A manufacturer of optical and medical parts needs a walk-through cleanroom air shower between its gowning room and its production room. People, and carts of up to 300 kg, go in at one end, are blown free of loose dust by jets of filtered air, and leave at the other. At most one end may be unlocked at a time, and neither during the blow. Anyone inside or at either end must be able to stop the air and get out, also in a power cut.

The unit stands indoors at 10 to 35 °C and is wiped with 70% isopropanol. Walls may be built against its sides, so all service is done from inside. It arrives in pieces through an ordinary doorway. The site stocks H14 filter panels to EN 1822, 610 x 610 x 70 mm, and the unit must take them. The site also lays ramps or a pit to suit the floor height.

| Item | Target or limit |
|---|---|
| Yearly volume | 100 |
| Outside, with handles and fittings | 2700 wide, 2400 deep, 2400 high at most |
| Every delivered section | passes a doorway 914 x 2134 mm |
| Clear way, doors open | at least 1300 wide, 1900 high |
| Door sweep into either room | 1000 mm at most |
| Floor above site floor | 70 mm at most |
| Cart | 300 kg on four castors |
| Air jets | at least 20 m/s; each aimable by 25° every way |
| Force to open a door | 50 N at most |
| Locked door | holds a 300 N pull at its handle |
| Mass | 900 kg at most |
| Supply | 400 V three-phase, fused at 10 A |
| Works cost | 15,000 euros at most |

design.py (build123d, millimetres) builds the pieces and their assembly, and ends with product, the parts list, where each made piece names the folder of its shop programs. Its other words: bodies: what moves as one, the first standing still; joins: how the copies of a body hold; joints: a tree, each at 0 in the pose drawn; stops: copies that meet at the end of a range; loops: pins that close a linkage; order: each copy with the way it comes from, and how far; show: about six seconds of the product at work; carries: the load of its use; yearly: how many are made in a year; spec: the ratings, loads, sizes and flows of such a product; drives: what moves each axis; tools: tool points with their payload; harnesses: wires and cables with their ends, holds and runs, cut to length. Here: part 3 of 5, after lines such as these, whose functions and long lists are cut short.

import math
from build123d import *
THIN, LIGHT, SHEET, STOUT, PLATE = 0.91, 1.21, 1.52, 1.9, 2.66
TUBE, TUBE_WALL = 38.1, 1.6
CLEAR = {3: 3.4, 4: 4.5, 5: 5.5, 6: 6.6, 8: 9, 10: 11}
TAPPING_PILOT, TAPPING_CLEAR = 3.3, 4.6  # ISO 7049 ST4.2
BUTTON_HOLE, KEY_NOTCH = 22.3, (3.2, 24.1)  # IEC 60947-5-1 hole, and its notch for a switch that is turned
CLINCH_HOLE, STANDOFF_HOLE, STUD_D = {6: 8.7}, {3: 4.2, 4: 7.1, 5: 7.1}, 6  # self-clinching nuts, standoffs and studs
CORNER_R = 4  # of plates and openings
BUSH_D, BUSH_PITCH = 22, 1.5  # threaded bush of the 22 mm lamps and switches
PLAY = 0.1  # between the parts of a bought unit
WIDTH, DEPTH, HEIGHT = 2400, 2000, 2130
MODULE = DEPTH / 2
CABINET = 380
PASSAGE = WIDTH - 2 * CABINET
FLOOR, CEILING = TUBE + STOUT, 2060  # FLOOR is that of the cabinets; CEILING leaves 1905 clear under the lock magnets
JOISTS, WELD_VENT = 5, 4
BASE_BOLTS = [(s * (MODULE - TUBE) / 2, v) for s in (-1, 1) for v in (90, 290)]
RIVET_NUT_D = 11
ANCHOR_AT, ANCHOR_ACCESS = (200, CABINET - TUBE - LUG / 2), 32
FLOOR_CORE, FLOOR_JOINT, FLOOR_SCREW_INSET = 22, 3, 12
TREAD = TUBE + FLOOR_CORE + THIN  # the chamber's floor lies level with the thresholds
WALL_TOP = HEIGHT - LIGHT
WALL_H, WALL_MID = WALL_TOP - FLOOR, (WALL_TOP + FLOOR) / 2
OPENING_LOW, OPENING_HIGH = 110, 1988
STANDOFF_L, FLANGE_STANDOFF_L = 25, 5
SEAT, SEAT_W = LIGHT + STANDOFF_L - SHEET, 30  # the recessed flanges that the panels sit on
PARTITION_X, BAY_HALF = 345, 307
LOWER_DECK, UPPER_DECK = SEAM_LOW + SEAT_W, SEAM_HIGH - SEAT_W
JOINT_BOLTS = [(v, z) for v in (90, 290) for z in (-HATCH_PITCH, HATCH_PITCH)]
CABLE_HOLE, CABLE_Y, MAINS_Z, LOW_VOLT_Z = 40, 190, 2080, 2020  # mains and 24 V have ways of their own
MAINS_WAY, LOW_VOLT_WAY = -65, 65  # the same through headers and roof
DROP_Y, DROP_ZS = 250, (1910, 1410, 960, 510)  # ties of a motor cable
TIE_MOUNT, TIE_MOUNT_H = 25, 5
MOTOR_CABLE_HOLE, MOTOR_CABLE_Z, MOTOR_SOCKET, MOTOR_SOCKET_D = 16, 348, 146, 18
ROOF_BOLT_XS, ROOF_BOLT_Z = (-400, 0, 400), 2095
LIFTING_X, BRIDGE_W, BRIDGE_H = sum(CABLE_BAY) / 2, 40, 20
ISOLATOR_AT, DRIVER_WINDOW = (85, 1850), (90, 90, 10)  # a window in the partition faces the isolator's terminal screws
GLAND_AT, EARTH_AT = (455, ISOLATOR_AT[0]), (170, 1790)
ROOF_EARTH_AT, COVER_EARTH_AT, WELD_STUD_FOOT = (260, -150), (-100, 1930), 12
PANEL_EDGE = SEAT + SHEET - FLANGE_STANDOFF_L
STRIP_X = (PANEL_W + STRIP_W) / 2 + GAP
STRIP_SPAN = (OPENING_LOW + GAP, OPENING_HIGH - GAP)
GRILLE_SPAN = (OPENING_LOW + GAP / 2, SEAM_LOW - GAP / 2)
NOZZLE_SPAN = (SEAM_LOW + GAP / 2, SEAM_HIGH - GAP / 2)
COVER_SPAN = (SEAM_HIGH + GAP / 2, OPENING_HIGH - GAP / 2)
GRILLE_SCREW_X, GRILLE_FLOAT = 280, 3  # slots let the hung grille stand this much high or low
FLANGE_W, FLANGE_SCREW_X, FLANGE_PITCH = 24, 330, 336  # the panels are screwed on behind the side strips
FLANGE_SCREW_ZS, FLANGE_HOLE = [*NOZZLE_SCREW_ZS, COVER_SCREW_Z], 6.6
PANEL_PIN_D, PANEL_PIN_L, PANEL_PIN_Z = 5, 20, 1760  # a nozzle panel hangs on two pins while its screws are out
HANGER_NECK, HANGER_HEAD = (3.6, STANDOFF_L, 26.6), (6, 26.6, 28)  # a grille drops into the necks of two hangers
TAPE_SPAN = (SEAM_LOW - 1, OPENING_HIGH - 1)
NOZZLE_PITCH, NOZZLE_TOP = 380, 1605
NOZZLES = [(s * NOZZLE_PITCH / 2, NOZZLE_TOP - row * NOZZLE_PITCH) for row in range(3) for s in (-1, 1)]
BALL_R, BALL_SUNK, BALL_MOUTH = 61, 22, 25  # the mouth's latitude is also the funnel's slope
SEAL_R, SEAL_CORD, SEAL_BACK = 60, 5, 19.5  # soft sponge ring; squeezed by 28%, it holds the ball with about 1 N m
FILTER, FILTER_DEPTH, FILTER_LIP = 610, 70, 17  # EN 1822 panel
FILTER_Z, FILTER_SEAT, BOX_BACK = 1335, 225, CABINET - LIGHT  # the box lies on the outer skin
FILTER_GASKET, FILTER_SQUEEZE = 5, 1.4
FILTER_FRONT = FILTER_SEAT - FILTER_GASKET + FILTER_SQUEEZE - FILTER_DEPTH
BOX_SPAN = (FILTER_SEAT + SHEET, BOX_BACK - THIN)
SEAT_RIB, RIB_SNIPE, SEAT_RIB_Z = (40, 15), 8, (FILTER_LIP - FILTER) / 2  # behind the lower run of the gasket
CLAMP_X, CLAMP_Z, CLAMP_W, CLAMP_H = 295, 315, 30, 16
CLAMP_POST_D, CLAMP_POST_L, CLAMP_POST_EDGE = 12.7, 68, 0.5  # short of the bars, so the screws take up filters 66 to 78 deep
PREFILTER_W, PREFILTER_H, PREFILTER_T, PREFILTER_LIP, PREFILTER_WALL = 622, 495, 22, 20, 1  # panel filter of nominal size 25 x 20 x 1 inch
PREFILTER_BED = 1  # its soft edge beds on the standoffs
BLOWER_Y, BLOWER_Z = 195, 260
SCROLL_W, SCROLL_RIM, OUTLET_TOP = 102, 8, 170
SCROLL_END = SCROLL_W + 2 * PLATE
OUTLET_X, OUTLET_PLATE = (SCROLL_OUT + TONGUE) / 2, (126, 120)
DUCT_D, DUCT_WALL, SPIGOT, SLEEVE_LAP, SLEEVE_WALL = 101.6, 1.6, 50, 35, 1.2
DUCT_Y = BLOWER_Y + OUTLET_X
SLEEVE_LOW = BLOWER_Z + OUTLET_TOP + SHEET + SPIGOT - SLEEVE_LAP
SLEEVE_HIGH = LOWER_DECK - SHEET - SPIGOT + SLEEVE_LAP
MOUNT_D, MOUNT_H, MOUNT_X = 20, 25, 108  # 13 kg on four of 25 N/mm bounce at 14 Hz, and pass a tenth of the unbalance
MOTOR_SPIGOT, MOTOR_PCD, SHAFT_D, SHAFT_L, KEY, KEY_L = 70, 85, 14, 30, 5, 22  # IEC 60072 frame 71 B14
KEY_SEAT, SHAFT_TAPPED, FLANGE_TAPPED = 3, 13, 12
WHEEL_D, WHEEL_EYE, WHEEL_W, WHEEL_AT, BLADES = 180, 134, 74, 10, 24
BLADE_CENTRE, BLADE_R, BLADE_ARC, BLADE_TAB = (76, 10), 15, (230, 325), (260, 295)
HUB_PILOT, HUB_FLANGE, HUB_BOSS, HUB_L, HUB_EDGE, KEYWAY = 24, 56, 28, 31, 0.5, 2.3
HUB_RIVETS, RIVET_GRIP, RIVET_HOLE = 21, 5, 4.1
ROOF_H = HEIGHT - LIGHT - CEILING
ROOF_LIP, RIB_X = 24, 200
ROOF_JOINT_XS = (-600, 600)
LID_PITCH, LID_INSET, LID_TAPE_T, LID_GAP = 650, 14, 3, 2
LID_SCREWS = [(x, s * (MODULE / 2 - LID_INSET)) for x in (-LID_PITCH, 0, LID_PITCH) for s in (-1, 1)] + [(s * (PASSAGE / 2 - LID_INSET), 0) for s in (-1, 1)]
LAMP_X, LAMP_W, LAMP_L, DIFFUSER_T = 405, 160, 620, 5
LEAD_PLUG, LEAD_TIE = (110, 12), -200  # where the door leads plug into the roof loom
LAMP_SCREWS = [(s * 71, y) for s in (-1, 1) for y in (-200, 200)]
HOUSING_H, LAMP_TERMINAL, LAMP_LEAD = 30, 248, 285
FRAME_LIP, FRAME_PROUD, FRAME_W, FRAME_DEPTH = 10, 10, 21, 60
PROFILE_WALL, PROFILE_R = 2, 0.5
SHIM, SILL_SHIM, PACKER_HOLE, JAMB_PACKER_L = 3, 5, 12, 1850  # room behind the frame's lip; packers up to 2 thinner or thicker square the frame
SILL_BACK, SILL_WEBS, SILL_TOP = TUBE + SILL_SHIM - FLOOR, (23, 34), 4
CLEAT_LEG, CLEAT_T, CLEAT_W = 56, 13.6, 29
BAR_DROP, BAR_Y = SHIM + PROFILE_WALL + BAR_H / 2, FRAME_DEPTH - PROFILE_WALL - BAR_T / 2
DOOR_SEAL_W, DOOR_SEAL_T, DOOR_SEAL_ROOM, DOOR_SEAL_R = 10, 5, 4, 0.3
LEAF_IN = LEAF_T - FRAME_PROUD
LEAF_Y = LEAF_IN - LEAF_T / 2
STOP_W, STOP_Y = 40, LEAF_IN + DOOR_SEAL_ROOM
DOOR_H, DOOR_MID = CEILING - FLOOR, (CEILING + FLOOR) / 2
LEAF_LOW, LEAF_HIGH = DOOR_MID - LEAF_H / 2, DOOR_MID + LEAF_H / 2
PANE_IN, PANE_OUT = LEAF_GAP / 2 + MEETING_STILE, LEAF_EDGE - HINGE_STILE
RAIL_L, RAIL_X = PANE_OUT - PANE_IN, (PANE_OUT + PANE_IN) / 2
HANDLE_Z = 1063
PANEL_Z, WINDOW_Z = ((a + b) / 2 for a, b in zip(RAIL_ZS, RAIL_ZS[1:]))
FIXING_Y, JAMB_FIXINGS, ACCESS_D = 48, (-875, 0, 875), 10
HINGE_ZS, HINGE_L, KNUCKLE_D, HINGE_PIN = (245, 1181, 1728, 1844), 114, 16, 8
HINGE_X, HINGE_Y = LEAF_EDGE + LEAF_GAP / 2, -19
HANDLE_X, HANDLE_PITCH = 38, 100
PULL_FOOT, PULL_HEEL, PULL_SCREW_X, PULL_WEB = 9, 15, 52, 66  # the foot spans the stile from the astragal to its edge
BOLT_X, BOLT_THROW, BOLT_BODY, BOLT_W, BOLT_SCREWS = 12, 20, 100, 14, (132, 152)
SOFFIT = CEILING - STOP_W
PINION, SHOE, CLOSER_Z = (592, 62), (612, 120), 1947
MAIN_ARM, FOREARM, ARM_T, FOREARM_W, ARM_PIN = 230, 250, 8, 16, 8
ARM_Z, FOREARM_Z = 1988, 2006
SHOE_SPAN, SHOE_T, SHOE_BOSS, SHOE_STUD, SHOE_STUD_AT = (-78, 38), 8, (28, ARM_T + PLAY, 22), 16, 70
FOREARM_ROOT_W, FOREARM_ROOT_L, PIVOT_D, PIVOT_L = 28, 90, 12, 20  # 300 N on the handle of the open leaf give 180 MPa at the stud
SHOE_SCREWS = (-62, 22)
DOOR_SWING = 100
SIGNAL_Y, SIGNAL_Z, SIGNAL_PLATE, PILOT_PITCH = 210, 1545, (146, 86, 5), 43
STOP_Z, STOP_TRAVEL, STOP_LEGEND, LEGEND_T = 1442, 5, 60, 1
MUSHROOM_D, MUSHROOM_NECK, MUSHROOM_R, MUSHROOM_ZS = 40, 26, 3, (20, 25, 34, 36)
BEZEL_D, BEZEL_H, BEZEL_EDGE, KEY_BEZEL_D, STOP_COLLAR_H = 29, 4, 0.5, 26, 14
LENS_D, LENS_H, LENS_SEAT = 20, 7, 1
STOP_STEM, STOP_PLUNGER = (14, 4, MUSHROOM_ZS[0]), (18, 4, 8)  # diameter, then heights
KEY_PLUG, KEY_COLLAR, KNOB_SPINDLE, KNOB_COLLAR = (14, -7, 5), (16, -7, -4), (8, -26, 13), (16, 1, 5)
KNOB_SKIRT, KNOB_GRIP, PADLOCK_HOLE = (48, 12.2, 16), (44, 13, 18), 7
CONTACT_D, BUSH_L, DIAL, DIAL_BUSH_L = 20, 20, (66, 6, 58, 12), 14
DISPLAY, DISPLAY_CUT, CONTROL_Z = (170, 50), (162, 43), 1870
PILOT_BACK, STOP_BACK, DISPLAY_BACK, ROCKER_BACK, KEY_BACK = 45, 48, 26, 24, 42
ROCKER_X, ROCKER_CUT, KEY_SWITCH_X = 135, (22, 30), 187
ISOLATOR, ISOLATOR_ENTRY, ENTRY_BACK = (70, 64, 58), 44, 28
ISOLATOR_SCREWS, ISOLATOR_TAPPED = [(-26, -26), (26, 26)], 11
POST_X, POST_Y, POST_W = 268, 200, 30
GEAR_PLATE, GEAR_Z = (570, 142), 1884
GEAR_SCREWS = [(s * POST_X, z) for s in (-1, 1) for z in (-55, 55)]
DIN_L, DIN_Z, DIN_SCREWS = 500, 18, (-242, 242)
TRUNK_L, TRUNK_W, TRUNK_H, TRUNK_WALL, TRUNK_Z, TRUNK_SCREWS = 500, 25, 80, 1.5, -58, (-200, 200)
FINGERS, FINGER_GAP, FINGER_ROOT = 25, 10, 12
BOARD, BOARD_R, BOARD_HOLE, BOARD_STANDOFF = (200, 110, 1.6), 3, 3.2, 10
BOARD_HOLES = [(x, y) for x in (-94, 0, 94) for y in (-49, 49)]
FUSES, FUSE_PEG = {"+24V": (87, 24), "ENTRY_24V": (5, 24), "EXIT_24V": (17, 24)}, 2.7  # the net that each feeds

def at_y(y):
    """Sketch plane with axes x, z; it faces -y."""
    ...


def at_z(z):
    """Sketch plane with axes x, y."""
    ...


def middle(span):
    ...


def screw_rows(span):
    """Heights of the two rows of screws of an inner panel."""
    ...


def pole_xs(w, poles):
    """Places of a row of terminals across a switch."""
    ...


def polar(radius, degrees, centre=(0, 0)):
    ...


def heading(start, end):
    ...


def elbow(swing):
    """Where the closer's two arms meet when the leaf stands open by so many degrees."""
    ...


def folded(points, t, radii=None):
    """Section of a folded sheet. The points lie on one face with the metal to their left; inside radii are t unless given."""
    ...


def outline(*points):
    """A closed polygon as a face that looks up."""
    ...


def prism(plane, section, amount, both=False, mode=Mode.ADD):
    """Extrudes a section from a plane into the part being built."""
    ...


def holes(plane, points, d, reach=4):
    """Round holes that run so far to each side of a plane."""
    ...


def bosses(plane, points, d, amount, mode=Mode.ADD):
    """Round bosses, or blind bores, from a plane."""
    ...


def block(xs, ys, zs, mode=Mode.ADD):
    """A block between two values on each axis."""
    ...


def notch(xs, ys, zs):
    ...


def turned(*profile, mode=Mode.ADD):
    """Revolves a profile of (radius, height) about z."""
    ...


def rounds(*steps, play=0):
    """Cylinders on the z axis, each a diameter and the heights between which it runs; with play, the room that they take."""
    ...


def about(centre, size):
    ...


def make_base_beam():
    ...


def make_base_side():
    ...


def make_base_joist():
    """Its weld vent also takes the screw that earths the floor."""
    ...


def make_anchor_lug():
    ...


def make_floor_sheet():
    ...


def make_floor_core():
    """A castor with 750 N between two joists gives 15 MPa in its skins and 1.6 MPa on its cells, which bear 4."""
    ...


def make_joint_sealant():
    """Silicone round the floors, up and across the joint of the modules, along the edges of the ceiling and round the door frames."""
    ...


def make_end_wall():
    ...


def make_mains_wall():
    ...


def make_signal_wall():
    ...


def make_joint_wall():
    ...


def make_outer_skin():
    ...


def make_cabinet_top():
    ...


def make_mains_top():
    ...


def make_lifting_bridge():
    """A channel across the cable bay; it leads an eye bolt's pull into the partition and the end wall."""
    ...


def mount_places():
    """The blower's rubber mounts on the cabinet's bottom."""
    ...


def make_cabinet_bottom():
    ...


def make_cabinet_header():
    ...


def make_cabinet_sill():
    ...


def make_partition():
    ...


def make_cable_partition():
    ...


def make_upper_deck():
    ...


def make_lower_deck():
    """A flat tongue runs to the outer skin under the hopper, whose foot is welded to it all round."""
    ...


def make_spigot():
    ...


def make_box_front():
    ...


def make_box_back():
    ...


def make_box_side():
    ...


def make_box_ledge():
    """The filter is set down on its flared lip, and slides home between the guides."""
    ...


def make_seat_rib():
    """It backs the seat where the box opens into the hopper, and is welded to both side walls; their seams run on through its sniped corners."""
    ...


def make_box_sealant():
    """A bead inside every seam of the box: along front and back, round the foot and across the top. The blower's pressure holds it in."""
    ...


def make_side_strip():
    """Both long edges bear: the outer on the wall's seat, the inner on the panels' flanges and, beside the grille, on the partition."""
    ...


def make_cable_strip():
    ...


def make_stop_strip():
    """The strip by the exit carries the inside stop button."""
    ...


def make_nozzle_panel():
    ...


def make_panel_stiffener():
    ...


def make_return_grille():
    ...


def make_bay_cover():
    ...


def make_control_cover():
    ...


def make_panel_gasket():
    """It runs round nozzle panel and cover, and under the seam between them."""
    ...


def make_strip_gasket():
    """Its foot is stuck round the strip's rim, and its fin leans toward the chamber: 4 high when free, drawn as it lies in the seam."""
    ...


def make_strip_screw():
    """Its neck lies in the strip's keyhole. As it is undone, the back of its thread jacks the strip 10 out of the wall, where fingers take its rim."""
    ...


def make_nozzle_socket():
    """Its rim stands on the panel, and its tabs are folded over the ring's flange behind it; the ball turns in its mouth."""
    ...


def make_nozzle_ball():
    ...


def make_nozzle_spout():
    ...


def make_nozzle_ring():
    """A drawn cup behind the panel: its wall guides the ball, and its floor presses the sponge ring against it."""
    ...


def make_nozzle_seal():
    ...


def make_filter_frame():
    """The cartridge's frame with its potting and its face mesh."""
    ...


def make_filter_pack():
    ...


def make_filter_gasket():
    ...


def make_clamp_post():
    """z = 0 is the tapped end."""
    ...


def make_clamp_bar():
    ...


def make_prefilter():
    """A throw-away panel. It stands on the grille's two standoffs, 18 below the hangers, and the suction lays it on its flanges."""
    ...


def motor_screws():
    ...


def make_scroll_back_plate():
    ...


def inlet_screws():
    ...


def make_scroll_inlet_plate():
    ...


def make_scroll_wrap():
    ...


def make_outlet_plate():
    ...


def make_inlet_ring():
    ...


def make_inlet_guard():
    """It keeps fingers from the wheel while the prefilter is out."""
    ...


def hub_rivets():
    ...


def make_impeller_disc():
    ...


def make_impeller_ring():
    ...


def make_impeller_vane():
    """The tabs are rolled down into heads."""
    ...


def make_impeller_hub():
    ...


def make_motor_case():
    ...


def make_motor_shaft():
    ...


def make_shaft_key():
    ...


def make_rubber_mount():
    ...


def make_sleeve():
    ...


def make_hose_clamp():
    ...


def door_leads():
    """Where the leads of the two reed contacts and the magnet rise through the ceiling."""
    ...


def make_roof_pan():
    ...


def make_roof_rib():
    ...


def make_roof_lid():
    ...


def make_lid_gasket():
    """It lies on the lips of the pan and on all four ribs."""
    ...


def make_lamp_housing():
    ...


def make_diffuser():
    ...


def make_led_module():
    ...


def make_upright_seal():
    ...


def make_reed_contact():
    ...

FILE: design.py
def make_right_shoe():
    """About the forearm's pivot, with z = 0 on the forearm's underside. The shelf runs on under the head to the stud that stops the open leaf."""
    back, (left, right), (boss_d, shelf, _) = FRAME_DEPTH - SHOE[1], SHOE_SPAN, SHOE_BOSS
    open_way = heading(SHOE, elbow(DOOR_SWING))
    stud = polar((FOREARM_ROOT_W + SHOE_STUD) / 2, open_way + 90, polar(SHOE_STUD_AT, open_way))
    nose = [(x, stud[1] - SHOE_STUD / 2 - 0.5) for x in about(stud[0], 2 * SHOE_STUD)]
    with BuildPart() as shoe:
        prism(at_z(shelf), outline((left, back), *nose, (right, back), (boss_d / 2, 0), (-boss_d / 2, 0)), SOFFIT - FOREARM_Z - shelf)
        block(SHOE_SPAN, (back, back + SHOE_T), (shelf, CEILING - SHIM - FOREARM_Z))
        rounds(SHOE_BOSS)
        holes(at_z(shelf), [(0, 0)], 10, PIVOT_L)
        bosses(Plane.XY, [stud], SHOE_STUD, shelf)
        holes(at_y(back), [(x, CEILING - BAR_DROP - FOREARM_Z) for x in SHOE_SCREWS], CLEAR[8], SHOE_T)
    return shoe.part


def make_left_shoe():
    with BuildPart() as shoe:
        add(make_right_shoe())
        mirror(about=Plane.YZ, mode=Mode.REPLACE)
    return shoe.part


def make_pivot_screw():
    with BuildPart() as pivot:
        add(screw(10, PIVOT_L, 18, 5, "socket"))
        bosses(Plane.XY, [(0, 0)], PIVOT_D, -ARM_T - 2 * PLAY)
    return pivot.part


def make_pinion_cap():
    with BuildPart() as cap:
        turned((6, 0), (17, 0), (15, -7), (8, -14), (0, -14), (0, -9), (6, -9))
    return cap.part


# Controls: z points out of the panel that carries them


def make_signal_plate():
    with BuildPart() as plate:
        with BuildSketch():
            RectangleRounded(*SIGNAL_PLATE[:2], CORNER_R)
            with GridLocations(PILOT_PITCH, 0, 2, 1):
                Circle(BUTTON_HOLE / 2, mode=Mode.SUBTRACT)
        extrude(amount=SIGNAL_PLATE[2])
    return plate.part


def panel_device(back, bezel_d, bezel_h):
    """Contact block, threaded bush and bezel of a 22 mm lamp or switch."""
    rounds((CONTACT_D, -back, 0), (BUSH_D, -BUSH_L, 0), (bezel_d, 0, bezel_h))


def make_pilot_lamp():
    with BuildPart() as lamp:
        panel_device(PILOT_BACK, BEZEL_D, BEZEL_H)
        chamfer(lamp.edges().sort_by(Axis.Z)[-1], BEZEL_EDGE)
        bosses(at_z(LENS_SEAT), [(0, 0)], LENS_D, BEZEL_H, Mode.SUBTRACT)
    return lamp.part


def make_pilot_lens():
    with BuildPart() as lens:
        rounds((LENS_D, 0, LENS_H))
        fillet(lens.edges().sort_by(Axis.Z)[-1], LENS_H / 2)
    return lens.part


def make_stop_switch():
    plunger_d, low, high = STOP_PLUNGER
    with BuildPart() as switch:
        panel_device(STOP_BACK, BEZEL_D, STOP_COLLAR_H)
        chamfer(switch.edges().sort_by(Axis.Z)[-1], BEZEL_EDGE)
        rounds(STOP_STEM, play=PLAY)
        bosses(at_z(high), [(0, 0)], plunger_d + 2 * PLAY, low - high - STOP_TRAVEL, Mode.SUBTRACT)
    return switch.part


def make_stop_button():
    neck, skirt, rim, crown = MUSHROOM_ZS
    with BuildPart() as button:
        turned((0, neck), (MUSHROOM_NECK / 2, neck), (MUSHROOM_D / 2, skirt), (MUSHROOM_D / 2, rim), (0, crown))
        fillet(button.edges().filter_by(GeomType.CIRCLE).sort_by(Axis.Z)[-1], MUSHROOM_R)
        rounds(STOP_STEM, STOP_PLUNGER)
    return button.part


def snap_case(bezel, cut, depth):
    """A case with a bezel in front of the cover, and a sprung barb behind it on two sides."""
    block(about(0, bezel[0]), about(0, bezel[1]), (0, 3))
    block(about(0, cut[0] - 0.2), about(0, cut[1] - 0.2), (-depth, 0))
    for s in (-1, 1):
        prism(Plane.YZ, outline((s * (cut[1] / 2 - 0.2), -LIGHT), (s * (cut[1] / 2 + 0.6), -LIGHT), (s * (cut[1] / 2 - 0.2), -9)), cut[0] / 4, both=True)


def make_display():
    with BuildPart() as display:
        snap_case(DISPLAY, DISPLAY_CUT, DISPLAY_BACK)
        notch((-76, 8), about(0, 32), (2.4, 3))
        with Locations((47, 0, 3)):
            with GridLocations(21, 18, 3, 2):
                Box(15, 12, 1.2)
    return display.part


def make_light_switch():
    with BuildPart() as switch:
        snap_case((25, 35), ROCKER_CUT, ROCKER_BACK)
        notch(about(0, 18.2), about(0, 27), (-8, 3))
        holes(Plane.YZ, [(0, 0)], 3.1, 10.5)
    return switch.part


def make_light_rocker():
    with BuildPart() as rocker:
        prism(Plane.YZ, outline((-11, -3), (11, 1), (10, 8), (0, 4.5), (-12, 3.5)), 9, both=True)
        Cylinder(1.5, 20.6, rotation=(0, 90, 0))
    return rocker.part


def make_key_switch():
    with BuildPart() as switch:
        panel_device(KEY_BACK, KEY_BEZEL_D, BEZEL_H)
        chamfer(switch.edges().sort_by(Axis.Z)[-1], BEZEL_EDGE)
        block(about(0, KEY_NOTCH[0] - 3 * PLAY), (0, KEY_NOTCH[1] - BUTTON_HOLE / 2 - 3 * PLAY), (PLAY - LIGHT, 0))  # locating lug
        rounds(KEY_PLUG, KEY_COLLAR, play=PLAY)
    return switch.part


def make_mode_key():
    with BuildPart() as key:
        rounds(KEY_PLUG, KEY_COLLAR)
        prism(Plane.YZ, outline((-4, 5), (4, 5), (8, 10), (6, 17), (-6, 17), (-8, 10)), 1.2, both=True)
    return key.part


def make_isolator_dial():
    side, plate_t, ring_d, ring_h = DIAL
    with BuildPart() as dial:
        with BuildSketch():
            RectangleRounded(side, side, CORNER_R)
        extrude(amount=plate_t)
        rounds((BUSH_D, -DIAL_BUSH_L, 0), (ring_d, 0, ring_h))
        rounds(KNOB_SPINDLE, KNOB_COLLAR, play=PLAY)
        holes(Plane.XY, ISOLATOR_SCREWS, CLEAR[4], plate_t)
    return dial.part


def make_isolator_knob():
    grip_l, grip_w, grip_h = KNOB_GRIP
    with BuildPart() as knob:
        rounds(KNOB_SPINDLE, KNOB_COLLAR, KNOB_SKIRT)
        with BuildSketch(at_z(KNOB_SKIRT[2])):
            SlotOverall(grip_l, grip_w, rotation=90)
        extrude(amount=grip_h)
        holes(Plane.YZ, [(grip_l / 4, KNOB_SKIRT[2] + grip_h / 2)], PADLOCK_HOLE, grip_w)
    return knob.part


def wire_entries(w, h, poles, z):
    """The mouths of the terminals in the top and bottom of a switch."""
    for y in about(0, h):
        holes(at_y(y), [(x, z) for x in pole_xs(w, poles)], 3.5, 8)


def make_isolator():
    """Four poles and an earth terminal, held behind the wall by two screws through the dial."""
    w, h, depth = ISOLATOR
    with BuildPart() as isolator:
        block(about(0, w), about(0, h), (-depth, 0))
        holes(Plane.XY, ISOLATOR_SCREWS, 4, ISOLATOR_TAPPED)
        holes(Plane.XY, [(0, 0)], BUTTON_HOLE, DIAL_BUSH_L)
        rounds(KNOB_SPINDLE, play=PLAY)
        holes(at_z(-depth), [(x, y) for x in pole_xs(w, 5) for y in about(0, h - 14)], 6)
        wire_entries(w, h, 5, -ISOLATOR_ENTRY)
    return isolator.part


def gear_plate():
    with BuildSketch() as plate:
        RectangleRounded(*GEAR_PLATE, CORNER_R)
    extrude(plate.sketch, amount=-STOUT)
    holes(Plane.XY, GEAR_SCREWS, TAPPING_CLEAR)


def make_power_plate():
    with BuildPart() as plate:
        gear_plate()
        holes(Plane.XY, [(x, DIN_Z) for x in DIN_SCREWS] + [(x, TRUNK_Z) for x in TRUNK_SCREWS], TAPPING_PILOT)
    return plate.part


def make_control_plate():
    with BuildPart() as plate:
        gear_plate()
        holes(Plane.XY, BOARD_HOLES, STANDOFF_HOLE[3])
    return plate.part


def make_controller_board():
    with BuildPart() as board:
        with BuildSketch():
            RectangleRounded(*BOARD[:2], BOARD_R)
            with Locations(*BOARD_HOLES):
                Circle(BOARD_HOLE / 2, mode=Mode.SUBTRACT)
            with Locations(*FUSES.values()):
                Circle(FUSE_PEG / 2, mode=Mode.SUBTRACT)
        extrude(amount=BOARD[2])
    return board.part


def make_din_rail():
    with BuildPart() as din:  # EN 60715 TH 35-7.5
        prism(Plane.YZ, folded([(-17.5, 6.5), (-13.5, 6.5), (-13.5, 0), (13.5, 0), (13.5, 6.5), (17.5, 6.5)], 1, [0.5] * 4), DIN_L / 2, both=True)
        holes(Plane.XY, [(x, 0) for x in DIN_SCREWS], TAPPING_CLEAR)
    return din.part


def make_wire_duct(entries):
    """The fingers on the upper side are broken out where wires enter."""
    with BuildPart() as duct:
        block(about(0, TRUNK_L), about(0, TRUNK_W), (0, TRUNK_H))
        notch(about(0, TRUNK_L), about(0, TRUNK_W - 2 * TRUNK_WALL), (TRUNK_WALL, TRUNK_H - TRUNK_WALL))
        notch(about(0, TRUNK_L), about(0, TRUNK_W - 3 * TRUNK_WALL), (TRUNK_WALL, TRUNK_H))
        with Locations((0, 0, TRUNK_H / 2 + FINGER_ROOT)):
            with GridLocations(TRUNK_L / FINGERS, 0, FINGERS - 1, 1):
                Box(FINGER_GAP, TRUNK_W, TRUNK_H, mode=Mode.SUBTRACT)
        for x in pole_xs(TRUNK_L, FINGERS):
            if any(abs(x - entry) < TRUNK_L / FINGERS / 2 for entry in entries):
                notch(about(x, TRUNK_L / FINGERS), (0, TRUNK_W), (FINGER_ROOT, TRUNK_H))
        holes(Plane.XY, [(x, 0) for x in TRUNK_SCREWS], TAPPING_CLEAR)
    return duct.part


def make_duct_cover():
    lip = TRUNK_W / 2 - 1.5 * TRUNK_WALL
    with BuildPart() as cover:
        block(about(0, TRUNK_L), about(0, TRUNK_W), (0, TRUNK_WALL))
        for s in (-1, 1):
            barb = [(lip, 0), (lip, -TRUNK_WALL), (lip + 0.6, -TRUNK_WALL), (lip - 0.4, -5), (lip - 1.2, -5), (lip - 1.2, 0)]
            prism(Plane.YZ, outline(*[(s * y, z) for y, z in barb]), TRUNK_L / 2, both=True)
    return cover.part


def make_tie_mount():
    """The cable lies along x on the bridge, and the tie passes under it."""
    with BuildPart() as mount:
        block(about(0, TIE_MOUNT), about(0, TIE_MOUNT), (0, 2))
        block(about(0, 12), about(0, 6), (0, TIE_MOUNT_H))
        notch(about(0, 5.5), about(0, 6), (2, TIE_MOUNT_H - 1.2))
    return mount.part


def rail_unit(w, h, depth, poles, knob=None):
    """Switchgear that clips on the rail, whose face is z = 0: a body with a terminal for each pole above and below, a 45 mm nose and a handle."""
    shoulder = depth - 18
    with BuildPart() as unit:
        block(about(0, w), about(0, h), (-5, shoulder))
        block(about(0, w), about(0, min(45, h - 24)), (shoulder, depth))
        notch(about(0, w), about(0, 35), (-1, 0))
        notch(about(0, w), about(0, 33.8), (-5, -1))
        holes(at_z(shoulder), [(x, y) for x in pole_xs(w, poles) for y in about(0, h - 14)], min(6, w / poles - 1.5))
        wire_entries(w, h, poles, depth - ENTRY_BACK)
        if knob:
            block(about(0, knob[0]), about(0, knob[1]), (depth, depth + 9))
    return unit.part


# Standard parts


def screw(d, shank, head_d, head_h, recess="cross"):
    """A round-headed screw, bearing on z = 0."""
    with BuildPart() as part:
        crown = 0.1 * head_h if recess == "cap" else 0.55 * head_h
        turned((0, -shank), (0.38 * d, -shank), (d / 2, 0.12 * d - shank), (d / 2, 0), (head_d / 2, 0), (head_d / 2, head_h - crown), (head_d / 2 - crown, head_h), (0, head_h))
        with BuildSketch(at_z(head_h)):
            if recess == "cross":
                Rectangle(0.9 * d, 0.2 * d)
                Rectangle(0.2 * d, 0.9 * d)
            else:
                RegularPolygon(0.35 * d, 6)
        extrude(amount=-head_h / 2, mode=Mode.SUBTRACT)
    return part.part


def tapping_screw(shank):
    return screw(4.2, shank, 8, 3.4)


def countersunk_screw(d, overall, head_d):
    with BuildPart() as part:
        turned((0, -overall), (d / 2, -overall), (d / 2, (d - head_d) / 2), (head_d / 2, 0), (0, 0))
        with BuildSketch():
            RegularPolygon(0.36 * d, 6)
        extrude(amount=-0.4 * d, mode=Mode.SUBTRACT)
    return part.part


def hexagon(flats, height, d, shank=0):
    """A hexagon nut standing on z = 0, or a bolt if it has a shank."""
    with BuildPart() as part:
        with BuildSketch():
            RegularPolygon(flats / 2, 6, major_radius=False)
        extrude(amount=height)
        bosses(Plane.XY, [(0, 0)], d, -shank or height, Mode.ADD if shank else Mode.SUBTRACT)
    return part.part


def make_head_bolt():
    with BuildPart() as bolt:  # DIN 6921 M6 x 20
        add(hexagon(10, 6.6, 6, 20))
        rounds((14.2, 0, 1.1))
    return bolt.part


def stepped(bore, *steps):
    """A round part with one bore; each step is a diameter and the heights between which it runs."""
    with BuildPart() as part:
        turned((bore / 2, steps[0][1]), *[(d / 2, z) for d, *zs in steps for z in zs], (bore / 2, steps[-1][2]))
    return part.part


def rivet(d, grip):
    head = [(0.875 * d, 0), (0.6 * d, 0.42 * d), (0, 0.6 * d)]
    with BuildPart() as part:
        turned(*[(r, -grip - z) for r, z in reversed(head)], (d / 2, -grip), (d / 2, 0), *head)
    return part.part


def grommet(hole, bore, grip):
    return stepped(bore, (hole + 2, -grip - 2, -grip), (hole, -grip, 0), (hole + 6, 0, 2))


def blanking_plug(hole, grip):
    return stepped(0, (hole + 0.8, -grip - 1.5, -grip), (hole, -grip, 0), (hole + 3, 0, 1))


# Switchgear from left to right: name, what is bought, grams, then width, height, depth, poles and handle
SWITCHGEAR = [
    ("Power supply", "DIN rail power supply 230 V to 24 V 100 W", 270, (70, 90, 55, 6, None)),
    ("Control breaker", "miniature circuit breaker 1-pole and neutral C2 230 V", 110, (18, 85, 68, 2, (12, 8))),
    *[("Motor breaker", "motor protective circuit breaker 3-pole 0.63 to 1 A 400 V", 260, (45, 89, 72, 3, (24, 10)))] * 4,
    ("Contactor", "contactor 3-pole 9 A AC-3 400 V, coil 24 V DC 2.4 W", 320, (45, 77, 86, 5, None)),
    ("Terminal row", "rail terminal block, 31 ways 2.5 mm2, 12 of them earthing", 270, (161.2, 56, 46, 31, None)),
]

SUPPLY, CONTROL_BREAKER, BREAKERS, CONTACTOR, TERMINALS = 0, 1, range(2, 6), 6, 7
MOTOR_WAYS, MAINS_WAYS = {3: 5, 0: 10, 1: 15, 2: 20}, range(26, 31)  # ways of the terminal row, which carries no 24 V; a motor has U, V, W and two earths
COVER_EARTH_WAY, GND_EARTH_WAY, ROOF_EARTH_WAY = 0, 3, 25
LOWER_TERMINALS = {"control": (CONTROL_BREAKER, range(2)), **{f"breaker {k + 1}": (unit, range(3)) for k, unit in enumerate(BREAKERS)},
                   "contactor": (CONTACTOR, range(3)), **{f"motor {k + 1}": (TERMINALS, range(n, n + 3)) for k, n in MOTOR_WAYS.items()}, "mains": (TERMINALS, MAINS_WAYS[:4])}


# Places. The rear half is the front half turned about z; cabinets count front left, front right, rear right, rear left.


def facing(point, way, across=None):
    """A place with its z along a direction."""
    return Plane(point, x_dir=across, z_dir=way).location


def each(outer, *inner):
    """Every inner place within every outer one."""
    return [a * b for a in outer for b in inner]


def one(name, k):
    """The copy of a piece that belongs to unit k, counted from 0."""
    return f"{name}-{k + 1}"


def lot(name, k, n):
    """The n copies of a piece that belong to unit k."""
    return [one(name, k * n + i) for i in range(n)]


X, Y, Z = Vector(1, 0, 0), Vector(0, 1, 0), Vector(0, 0, 1)
HERE, HALF_TURN, UPSIDE_DOWN = Location(), Rot(0, 0, 180), Rot(0, 180, 0)
ENDS = [HERE, HALF_TURN]
MODULES = each(ENDS, Pos(0, -MODULE / 2))
ROOFS = each(MODULES, Pos(0, 0, CEILING))
LAMPS = each(ROOFS, Pos(-LAMP_X, 0), Pos(LAMP_X, 0))
CABINETS = each(MODULES, Pos(-PASSAGE / 2, 0) * Rot(0, 0, 90), Pos(PASSAGE / 2, 0) * Rot(0, 0, -90))
CONTROL_CABINET, POWER_CABINET = CABINETS[0], CABINETS[3]
NEAR_WALL, FAR_WALL = Pos(-MODULE / 2, 0, WALL_MID), Pos(MODULE / 2, 0, WALL_MID) * UPSIDE_DOWN
JOINTS = each(CABINETS[::2], Pos(MODULE / 2, 0))
FILTERS = each(CABINETS, Pos(0, FILTER_FRONT + FILTER_DEPTH / 2, FILTER_Z))
PREFILTERS = each(CABINETS, Pos(0, SEAT - PREFILTER_T / 2, screw_rows(GRILLE_SPAN)[0] + (STANDOFF_HOLE[4] + PREFILTER_H) / 2 - PREFILTER_BED))
BLOWERS = each(CABINETS, facing((-SCROLL_END / 2, BLOWER_Y, BLOWER_Z), X, Y))
BALLS = each(CABINETS, *[facing((x, BALL_SUNK, z), -Y, X) for x, z in NOZZLES])
CLAMP_POSTS = each(CABINETS, *[facing((s * CLAMP_X, FILTER_SEAT - CLAMP_POST_L, z), -Y) for s in (-1, 1) for z in about(FILTER_Z, 2 * CLAMP_Z)])
LIFTING_POINTS = each(CABINETS, *[Pos(s * LIFTING_X, CABINET / 2, WALL_TOP) for s in (-1, 1)])
FLANGE_SCREWS = each(CABINETS, *[facing((s * FLANGE_SCREW_X, PANEL_EDGE, z), -Y) for s in (-1, 1) for z in FLANGE_SCREW_ZS])
STRIPS, STOP_CABINET = each(CABINETS, *[Pos(s * STRIP_X, 0, middle(STRIP_SPAN)) for s in (-1, 1)]), 2
GRILLE_SCREWS, GRILLE_HANGERS = ([(-GRILLE_SCREW_X, z), (GRILLE_SCREW_X, z)] for z in screw_rows(GRILLE_SPAN))
STRIP_SCREWS = [(x, z) for x in (-STRIP_X, STRIP_X) for z in screw_rows(STRIP_SPAN)]

# Leaves count front active, front passive, rear active, rear passive.
HANDS = (1, -1)
DOORS = each(ENDS, Pos(0, -DEPTH / 2))
LEAVES = each(DOORS, Pos(0, LEAF_Y), Pos(0, LEAF_Y) * HALF_TURN)
HEAD, THRESHOLD = Pos(0, 0, CEILING) * Rot(0, 90, 0), Pos(0, 0, FLOOR) * Rot(0, -90, 0)
HINGES = each(DOORS, *[Pos(s * HINGE_X, HINGE_Y, z) * (HERE if s > 0 else UPSIDE_DOWN) for s in HANDS for z in HINGE_ZS])
FIXINGS = each(DOORS, *[facing((s * PASSAGE / 2, FIXING_Y, DOOR_MID + z), -s * X) for s in HANDS for z in JAMB_FIXINGS])
CLEATS = each(DOORS, *[facing((s * (PASSAGE / 2 - SHIM - PROFILE_WALL), PROFILE_WALL - FRAME_PROUD + CLEAT_W / 2, back + up * PROFILE_WALL), s * up * Y, -s * X)
                       for back, up in ((FLOOR + SILL_BACK, 1), (CEILING - SHIM, -1)) for s in HANDS])
WINDOWS, LOWER_PANELS = (each(LEAVES, facing((RAIL_X, 0, z), -Y, X)) for z in (WINDOW_Z, PANEL_Z))
FLUSH_BOLTS = each(LEAVES[1::2], Pos(BOLT_X, 0, LEAF_HIGH), Pos(BOLT_X, 0, LEAF_LOW) * Rot(180, 0, 0))
PUSH_PLATES = each(DOORS, *[facing((x, LEAF_IN, HANDLE_Z), Y, X) for x in (PULL_SCREW_X, -HANDLE_X)])
HANDLE_SCREWS = each(PUSH_PLATES, *[Pos(0, y) for y in about(0, HANDLE_PITCH)])
MEETING_EDGE = Pos(PANE_IN, 0, DOOR_MID) * HALF_TURN
SEAL_INSET = STOP_W - DOOR_SEAL_W / 2


def link(start, end, z):
    """A closer's link on each leaf, from one pivot toward the other."""
    return each(DOORS, *[Pos(s * start[0], start[1], z) * Rot(0, 0, 90 + s * (heading(start, end) - 90)) for s in HANDS])


MAIN_ARMS, FOREARMS = link(PINION, elbow(0), CLOSER_Z), link(SHOE, elbow(0), FOREARM_Z)
INSIDE_STOP = CABINETS[STOP_CABINET] * facing((-STRIP_X, 0, STOP_Z), -Y, X)
STOPS = [*each(CABINETS[::2], facing((-MODULE / 2, SIGNAL_Y, STOP_Z), -X, -Y)), INSIDE_STOP]
SIGNALS = each(CABINETS[::2], facing((-MODULE / 2, SIGNAL_Y, SIGNAL_Z), -X, -Y))
PILOTS = each(SIGNALS, *[Pos(x, 0, SIGNAL_PLATE[2]) for x in about(0, PILOT_PITCH)])
CONTROLS = CONTROL_CABINET * facing((0, 0, CONTROL_Z), -Y, X)
ROCKER, MODE_KEY = CONTROLS * Pos(ROCKER_X, 0), CONTROLS * Pos(KEY_SWITCH_X, 0)
GEAR_PLATES = each([CONTROL_CABINET, POWER_CABINET], facing((0, POST_Y - STOUT, GEAR_Z), -Y, X))
BOARD_PLACE = GEAR_PLATES[0] * Pos(0, 0, BOARD_STANDOFF - STOUT)
GEAR_WIDTHS = [sizes[0] + 1 for *_, sizes in SWITCHGEAR]
GEAR_XS = [sum(GEAR_WIDTHS[:k]) + (w - sum(GEAR_WIDTHS)) / 2 for k, w in enumerate(GEAR_WIDTHS)]
GEAR = each(GEAR_PLATES[1:], *[Pos(x, DIN_Z, 7.5) for x in GEAR_XS])
POLE_XS = [pole_xs(sizes[0], sizes[3]) for *_, sizes in SWITCHGEAR]
DUCT_ENTRIES = {name: GEAR_XS[unit] + middle((POLE_XS[unit][ways[0]], POLE_XS[unit][ways[-1]])) for name, (unit, ways) in LOWER_TERMINALS.items()}
MAIN_SWITCH = POWER_CABINET * facing((MODULE / 2, *ISOLATOR_AT), X, Y)
EARTHS = each(CABINETS, facing((SHEET - PARTITION_X, *EARTH_AT), -X))
BONDS = [ROOFS[1] * Pos(*ROOF_EARTH_AT, SHEET), POWER_CABINET * facing((COVER_EARTH_AT[0], LIGHT, COVER_EARTH_AT[1]), Y, Z)]


def partition_way(k, s, z):
    """A hole in the partition at the end s of cabinet k, and the sheet that it is in."""
    return CABINETS[k] * facing((s * PARTITION_X, CABLE_Y, z), s * X), one("Partition" if s > 0 else "Cable partition", k)


def rib_way(k, x, y):
    """A hole in a roof rib on the side of cabinet k, and the rib that it is in."""
    s = -HANDS[k % 2]
    return MODULES[k // 2] * facing((s * x, y, ROOF_BOLT_Z), s * X), one("Roof rib", 2 * k + (x == RIB_X))


# Grommets and tie mounts, each with the sheet that carries it
BAY_GROMMETS = [*[partition_way(k, s, MAINS_Z) for k in (0, 2, 3) for s in (-1, 1)], *[partition_way(k, -1, LOW_VOLT_Z) for k in (0, 2, 3)], partition_way(0, 1, LOW_VOLT_Z),
                *[rib_way(k, RIB_X, MAINS_WAY) for k in (2, 3)], *[rib_way(k, RIB_X, LOW_VOLT_WAY) for k in range(4)]]
JOINT_GROMMETS = [*[rib_way(k, PASSAGE / 2 + SHEET, MAINS_WAY) for k in (2, 3)], *[rib_way(k, PASSAGE / 2 + SHEET, LOW_VOLT_WAY) for k in (0, 2)],
                  *[(JOINTS[m] * facing((SHEET, CABLE_Y, z), X), one("Joint wall", 2 * m)) for m, z in ((0, MAINS_Z), (1, MAINS_Z), (0, LOW_VOLT_Z))],
                  (facing((0, SHEET, ROOF_BOLT_Z), Y), "Roof pan-1")]
SMALL_GROMMETS = [*zip(each(CABINETS, facing((-PARTITION_X, BLOWER_Y, MOTOR_CABLE_Z), -X)), lot("Cable partition", 0, 4)),
                  *zip(each(LAMPS, Pos(0, LAMP_LEAD, SHEET + HOUSING_H)), lot("Lamp housing", 0, 4))]
LEAD_GROMMETS = [(DOORS[m] * Pos(x, y, CEILING + SHEET), one("Roof pan", m)) for m in range(2) for x, y in door_leads()]
TIE_MOUNTS = {
    **{f"drop {k + 1}{letter}": (CABINETS[k] * facing((-PARTITION_X, DROP_Y, z), -X, -Z), one("Cable partition", k)) for k in range(4) for letter, z in zip("abcd", DROP_ZS)},
    "riser": (POWER_CABINET * facing((PARTITION_X, DROP_Y, DROP_ZS[0]), X, Z), "Partition-4"),
    **{f"crossing {k + 1}": (LAMPS[k] * facing((0, MAINS_WAY, SHEET + HOUSING_H), Z, -X), one("Lamp housing", k)) for k in (2, 3)},
    "fork": (CABINETS[2] * facing((MAINS_WAY, 110, WALL_TOP), -Z, Y), "Cabinet top-3"),
    "fork side": (CABINETS[2] * facing((200, CABLE_Y, WALL_TOP), -Z, X), "Cabinet top-3"),
    **{f"housing {k + 1}": (LAMPS[k] * Pos(0, LOW_VOLT_WAY, SHEET + HOUSING_H), one("Lamp housing", k)) for k in range(4)},
    **{f"roof {m + 1}": (ROOFS[m] * Pos(0, LOW_VOLT_WAY, SHEET), one("Roof pan", m)) for m in range(2)},
    **{f"door {m + 1}": (ROOFS[m] * facing((0, LEAD_TIE, SHEET), Z, -Y), one("Roof pan", m)) for m in range(2)},
    **{f"wall {m + 1}{letter}": (CABINETS[2 * m] * facing((SHEET - MODULE / 2, 150, z), X, -Z), one("Signal wall", m)) for m in range(2) for letter, z in zip("ab", (1910, 1640))},
    "header": (CABINETS[2] * facing((-100, SHEET, LOW_VOLT_Z), Y, -X), "Cabinet header-3"),
    "cover": (CONTROL_CABINET * facing((-30, LIGHT, CONTROL_Z - 50), Y, X), "Control cover-1"),
    "strip": (CABINETS[STOP_CABINET] * facing((-STRIP_X - 30, LIGHT, STOP_Z + 110), Y, -Z), "Stop strip-1"),
}


def laid(piece, places):
    return [place * piece for place in places]


if __name__ == "__main__":
    spigot, seal, reed, button_nut = make_spigot(), make_upright_seal(), make_reed_contact(), hexagon(27, 5, BUSH_D)
    short_tapper, long_tapper, rail_tapper, nut_m6 = tapping_screw(9.5), tapping_screw(13), tapping_screw(25), hexagon(10, 5.2, 6)
    assembly = Compound(children=[
        *laid(make_base_beam(), each(MODULES, *[facing((0, s * (MODULE - TUBE) / 2, TUBE / 2), -s * X, -s * Y) for s in (-1, 1)])),  # Base beam
        *laid(make_base_side(), each(CABINETS, facing((0, CABINET - TUBE / 2, TUBE / 2), -X, -Y))),  # Base side
        *laid(make_base_joist(), each(MODULES, *[facing((PASSAGE * (k / (JOISTS - 1) - 0.5), 0, TUBE / 2), -Y, X) for k in range(JOISTS)])),  # Base joist
        *laid(make_anchor_lug(), each(CABINETS, Pos(*ANCHOR_AT, 2 * TUBE_WALL))),  # Anchor lug
        *laid(stepped(8, (RIVET_NUT_D, -16, 0)), each(CABINETS, *[Pos(x, y, TUBE) for x, y in BASE_BOLTS])),  # Rivet nut
        *laid(make_floor_core(), each(MODULES, Pos(0, 0, TUBE))),  # Floor core
        *laid(make_floor_sheet(), each(MODULES, Pos(0, 0, TUBE + FLOOR_CORE))),  # Floor sheet
        *laid(tapping_screw(32), each(MODULES, Pos(PASSAGE / 2 - FLOOR_SCREW_INSET, 0, TREAD))),  # Floor screw
        HERE * make_joint_sealant(),  # Joint sealant-1
        *laid(make_cabinet_bottom(), each(CABINETS, Pos(0, 0, TUBE))),  # Cabinet bottom
        *laid(make_signal_wall(), each(CABINETS[::2], NEAR_WALL)),  # Signal wall
        CABINETS[1] * FAR_WALL * make_end_wall(),  # End wall-1
        POWER_CABINET * FAR_WALL * make_mains_wall(),  # Mains wall-1
        *laid(make_joint_wall(), [cabinet * wall for cabinet, wall in zip(CABINETS, [FAR_WALL, NEAR_WALL] * 2)]),  # Joint wall
        *laid(make_outer_skin(), each(CABINETS, Pos(0, CABINET, WALL_MID))),  # Outer skin
        *laid(make_cabinet_top(), each(CABINETS[:3], Pos(0, 0, WALL_TOP))),  # Cabinet top
        POWER_CABINET * Pos(0, 0, WALL_TOP) * make_mains_top(),  # Mains top-1
        *laid(make_cabinet_header(), each(CABINETS, Pos(0, 0, OPENING_HIGH))),  # Cabinet header
        *laid(make_cabinet_sill(), each(CABINETS, Pos(0, 0, OPENING_LOW))),  # Cabinet sill
        *laid(make_partition(), CABINETS),  # Partition
        *laid(make_cable_partition(), CABINETS),  # Cable partition
        *laid(make_lower_deck(), each(CABINETS, Pos(0, 0, LOWER_DECK))),  # Lower deck
        *laid(make_upper_deck(), each(CABINETS, Pos(0, 0, UPPER_DECK) * UPSIDE_DOWN)),  # Upper deck
        *laid(spigot, each(CABINETS, Pos(0, DUCT_Y, LOWER_DECK - SHEET - SPIGOT))),  # Spigot
        *laid(make_box_front(), each(CABINETS, Pos(0, FILTER_SEAT, FILTER_Z))),  # Box front
        *laid(make_box_back(), each(CABINETS, Pos(0, BOX_SPAN[1], FILTER_Z))),  # Box back
        *laid(make_box_side(), each(each(CABINETS, Pos(0, middle(BOX_SPAN), FILTER_Z)), *ENDS)),  # Box side
        *laid(make_box_ledge(), each(CABINETS, facing((0, FILTER_SEAT, FILTER_Z - FILTER / 2), X, -Y))),  # Box ledge
        *laid(make_seat_rib(), each(CABINETS, Pos(0, BOX_SPAN[0], FILTER_Z + SEAT_RIB_Z))),  # Seat rib
        *laid(make_box_sealant(), each(CABINETS, Pos(0, middle(BOX_SPAN), FILTER_Z))),  # Box sealant
        *laid(make_clamp_post(), CLAMP_POSTS),  # Clamp post
        *laid(make_lifting_bridge(), LIFTING_POINTS),  # Lifting bridge
        *laid(hexagon(17, 8, 10), each(LIFTING_POINTS, facing((0, 0, -PLATE), -Z))),  # Lifting nut
        *laid(screw(10, 16, 17.5, 5.5, "socket"), each(LIFTING_POINTS, Pos(0, 0, LIGHT))),  # Lifting plug
        *laid(stepped(5, (STANDOFF_HOLE[5], 0, STANDOFF_L)), each(CABINETS, *[facing((x, SEAT + SHEET, z), -Y) for x, z in STRIP_SCREWS])),  # Panel standoff
        *laid(stepped(4, (STANDOFF_HOLE[4], 0, STANDOFF_L)), each(CABINETS, *[facing((x, SEAT + SHEET, z), -Y) for x, z in GRILLE_SCREWS])),  # Grille standoff
        *laid(stepped(5, (STANDOFF_HOLE[5], 0, FLANGE_STANDOFF_L)), each(FLANGE_SCREWS, Pos(0, 0, -FLANGE_STANDOFF_L))),  # Flange standoff
        *laid(stepped(0, (PANEL_PIN_D, 0, PANEL_PIN_L)), each(CABINETS, *[facing((s * FLANGE_SCREW_X, SEAT + SHEET, PANEL_PIN_Z), -Y) for s in (-1, 1)])),  # Panel pin
        *laid(stepped(0, (STANDOFF_HOLE[5], 0, STANDOFF_L), HANGER_NECK, HANGER_HEAD), each(CABINETS, *[facing((x, SEAT + SHEET, z), -Y) for x, z in GRILLE_HANGERS])),  # Grille hanger
        *laid(stepped(6, (CLINCH_HOLE[6], -0.9, 0), (11, 0, 4)), each(CABINETS, *[facing((x, SHEET, ROOF_BOLT_Z), Y) for x in ROOF_BOLT_XS])),  # Roof nut
        *laid(stepped(0, (STUD_D, 0, 10)), each(CABINETS, *[Pos(x, y, TUBE) for x, y in mount_places()])),  # Mount stud
        *laid(stepped(0, (STUD_D, 0, 16)), EARTHS),  # Earth stud
        *laid(stepped(0, (WELD_STUD_FOOT, 0, SHEET), (STUD_D, SHEET, 16)), BONDS),  # Earth weld stud
        *laid(nut_m6, each(EARTHS + BONDS, Pos(0, 0, SHEET + 1))),  # Earth nut
        *laid(screw(8, 16, 13, 8, "cap"), each(CABINETS, *[Pos(x, y, FLOOR) for x, y in BASE_BOLTS])),  # Base screw
        *laid(hexagon(13, 5.3, 8, 16), each(JOINTS, *[facing((-SHEET, y, WALL_MID + z), -X) for y, z in JOINT_BOLTS])),  # Joint bolt
        *laid(hexagon(13, 6.8, 8), each(JOINTS, *[facing((SHEET, y, WALL_MID + z), X) for y, z in JOINT_BOLTS])),  # Joint nut
        *laid(blanking_plug(ANCHOR_ACCESS, STOUT), each(CABINETS, Pos(*ANCHOR_AT, FLOOR))),  # Anchor cap
        *laid(make_side_strip(), STRIPS[1::2]),  # Side strip
        *laid(make_cable_strip(), [place for k, place in enumerate(STRIPS[::2]) if k != STOP_CABINET]),  # Cable strip
        STRIPS[2 * STOP_CABINET] * make_stop_strip(),  # Stop strip-1
        *laid(make_strip_gasket(), STRIPS),  # Strip gasket
        *laid(make_nozzle_panel(), each(CABINETS, Pos(0, 0, middle(NOZZLE_SPAN)))),  # Nozzle panel
        *laid(make_panel_stiffener(), each(CABINETS, *[facing((0, LIGHT, NOZZLE_TOP - k * NOZZLE_PITCH), X, Y) for k in (0.5, 1.5)])),  # Panel stiffener
        *laid(make_panel_gasket(), each(CABINETS, Pos(0, SEAT, middle(TAPE_SPAN)))),  # Panel gasket
        *laid(make_return_grille(), each(CABINETS, Pos(0, 0, middle(GRILLE_SPAN)))),  # Return grille
        CONTROL_CABINET * Pos(0, 0, middle(COVER_SPAN)) * make_control_cover(),  # Control cover-1
        *laid(make_bay_cover(), each(CABINETS[1:], Pos(0, 0, middle(COVER_SPAN)))),  # Bay cover
        *laid(screw(4, 12, 7.6, 2.2, "socket"), each(CABINETS, *[facing((x, 0, z), -Y) for x, z in GRILLE_SCREWS])),  # Grille screw
        *laid(screw(5, 8, 9.5, 2.75, "socket"), each(FLANGE_SCREWS, Pos(0, 0, LIGHT))),  # Panel screw
        *laid(make_strip_screw(), each(CABINETS, *[facing((x, 0, z), -Y) for x, z in STRIP_SCREWS])),  # Strip screw
        *laid(make_nozzle_socket(), BALLS),  # Nozzle socket
        *laid(make_nozzle_ball(), BALLS),  # Nozzle ball
        *laid(make_nozzle_spout(), BALLS),  # Nozzle spout
        *laid(make_nozzle_seal(), each(BALLS, Pos(0, 0, -SEAL_BACK))),  # Nozzle seal
        *laid(make_nozzle_ring(), BALLS),  # Nozzle ring
        *laid(make_filter_frame(), FILTERS),  # Filter frame
        *laid(make_filter_pack(), FILTERS),  # Filter pack
        *laid(make_filter_gasket(), each(FILTERS, Pos(0, FILTER_DEPTH / 2 + FILTER_GASKET))),  # Filter gasket
        *laid(make_clamp_bar(), each(CABINETS, *[Pos(s * CLAMP_X, FILTER_FRONT, FILTER_Z) for s in (-1, 1)])),  # Clamp bar
        *laid(screw(5, 20, 8.5, 5, "cap"), each(CLAMP_POSTS, Pos(0, 0, FILTER_SEAT - CLAMP_POST_L - FILTER_FRONT + STOUT))),  # Clamp screw
        *laid(make_prefilter(), PREFILTERS),  # Prefilter
        *laid(make_scroll_back_plate(), BLOWERS),  # Scroll back plate
        *laid(make_scroll_inlet_plate(), each(BLOWERS, Pos(0, 0, SCROLL_END - PLATE))),  # Scroll inlet plate
        *laid(make_scroll_wrap(), each(BLOWERS, Pos(0, 0, PLATE))),  # Scroll wrap
        *laid(make_outlet_plate(), each(BLOWERS, facing((OUTLET_X, OUTLET_TOP, SCROLL_END / 2), Y, X))),  # Outlet plate
        *laid(spigot, each(BLOWERS, facing((OUTLET_X, OUTLET_TOP + SHEET, SCROLL_END / 2), Y, X))),  # Spigot
        *laid(make_inlet_ring(), each(BLOWERS, Pos(0, 0, SCROLL_END))),  # Inlet ring
        *laid(make_inlet_guard(), each(BLOWERS, Pos(0, 0, SCROLL_END + LIGHT))),  # Inlet guard
        *laid(screw(4, 8, 8, 3.1), each(BLOWERS, *[Pos(x, y, SCROLL_END + LIGHT + SHEET) for x, y in inlet_screws()])),  # Inlet screw
        *laid(make_motor_case(), BLOWERS),  # Motor case
        *laid(make_motor_shaft(), BLOWERS),  # Motor shaft
        *laid(screw(6, 12, 10.5, 3.3, "socket"), each(BLOWERS, *[Pos(x, y, PLATE) for x, y in motor_screws()])),  # Motor screw
        *laid(make_shaft_key(), each(BLOWERS, Pos(SHAFT_D / 2 - KEY_SEAT + KEY / 2, 0, SHAFT_L / 2))),  # Shaft key
        *laid(make_impeller_hub(), BLOWERS),  # Impeller hub
        *laid(make_impeller_disc(), each(BLOWERS, Pos(0, 0, WHEEL_AT))),  # Impeller disc
        *laid(make_impeller_ring(), each(BLOWERS, Pos(0, 0, WHEEL_AT + LIGHT + WHEEL_W))),  # Impeller ring
        *laid(make_impeller_vane(), each(BLOWERS, *[Rot(0, 0, k * 360 / BLADES) * Pos(*BLADE_CENTRE, WHEEL_AT + LIGHT) for k in range(BLADES)])),  # Impeller vane
        *laid(rivet(4, RIVET_GRIP), each(BLOWERS, *[Pos(x, y, WHEEL_AT + RIVET_GRIP) for x, y in hub_rivets()])),  # Hub rivet
        *laid(stepped(5.3, (20, 0, 1.5)), each(BLOWERS, Pos(0, 0, HUB_L))),  # Shaft washer
        *laid(screw(5, 12, 8.5, 5, "cap"), each(BLOWERS, Pos(0, 0, HUB_L + 1.5))),  # Shaft screw
        *laid(make_rubber_mount(), each(CABINETS, *[Pos(x, y, FLOOR) for x, y in mount_places()])),  # Rubber mount
        *laid(screw(6, 10, 10, 6, "cap"), each(CABINETS, *[Pos(x, y, FLOOR + MOUNT_H + PLATE) for x, y in mount_places()])),  # Mount screw
        *laid(make_sleeve(), each(CABINETS, Pos(0, DUCT_Y, SLEEVE_LOW))),  # Duct hose
        *laid(make_hose_clamp(), each(CABINETS, Pos(0, DUCT_Y, SLEEVE_LOW + SLEEVE_LAP / 2), Pos(0, DUCT_Y, SLEEVE_HIGH - SLEEVE_LAP / 2))),  # Hose clamp
        *laid(make_roof_pan(), ROOFS),  # Roof pan
        *laid(make_roof_rib(), each(ROOFS, *each(ENDS, Pos(-PASSAGE / 2, 0), Pos(-RIB_X, 0)))),  # Roof rib
        *laid(make_lid_gasket(), each(ROOFS, Pos(0, 0, ROOF_H))),  # Lid gasket
        *laid(make_roof_lid(), each(ROOFS, Pos(0, 0, ROOF_H + LID_GAP))),  # Roof lid
        *laid(short_tapper, each(ROOFS, *[Pos(x, y, ROOF_H + LID_GAP + LIGHT) for x, y in LID_SCREWS])),  # Lid screw
        *laid(hexagon(10, 4, 6, 12), each(CABINETS, *[facing((x, -SHEET, ROOF_BOLT_Z), -Y) for x in ROOF_BOLT_XS]) + [facing((x, -SHEET, ROOF_BOLT_Z), -Y) for x in ROOF_JOINT_XS]),  # Roof bolt
        *laid(nut_m6, [facing((x, SHEET, ROOF_BOLT_Z), Y) for x in ROOF_JOINT_XS]),  # Roof joint nut
        *laid(make_lamp_housing(), each(LAMPS, Pos(0, 0, SHEET + HOUSING_H) * Rot(-90, 0, 0))),  # Lamp housing
        *laid(make_led_module(), each(LAMPS, Pos(0, 0, HOUSING_H))),  # LED module
        *laid(make_diffuser(), LAMPS),  # Diffuser
        *laid(long_tapper, each(LAMPS, *[facing((x, y, -DIFFUSER_T), -Z) for x, y in LAMP_SCREWS])),  # Diffuser screw
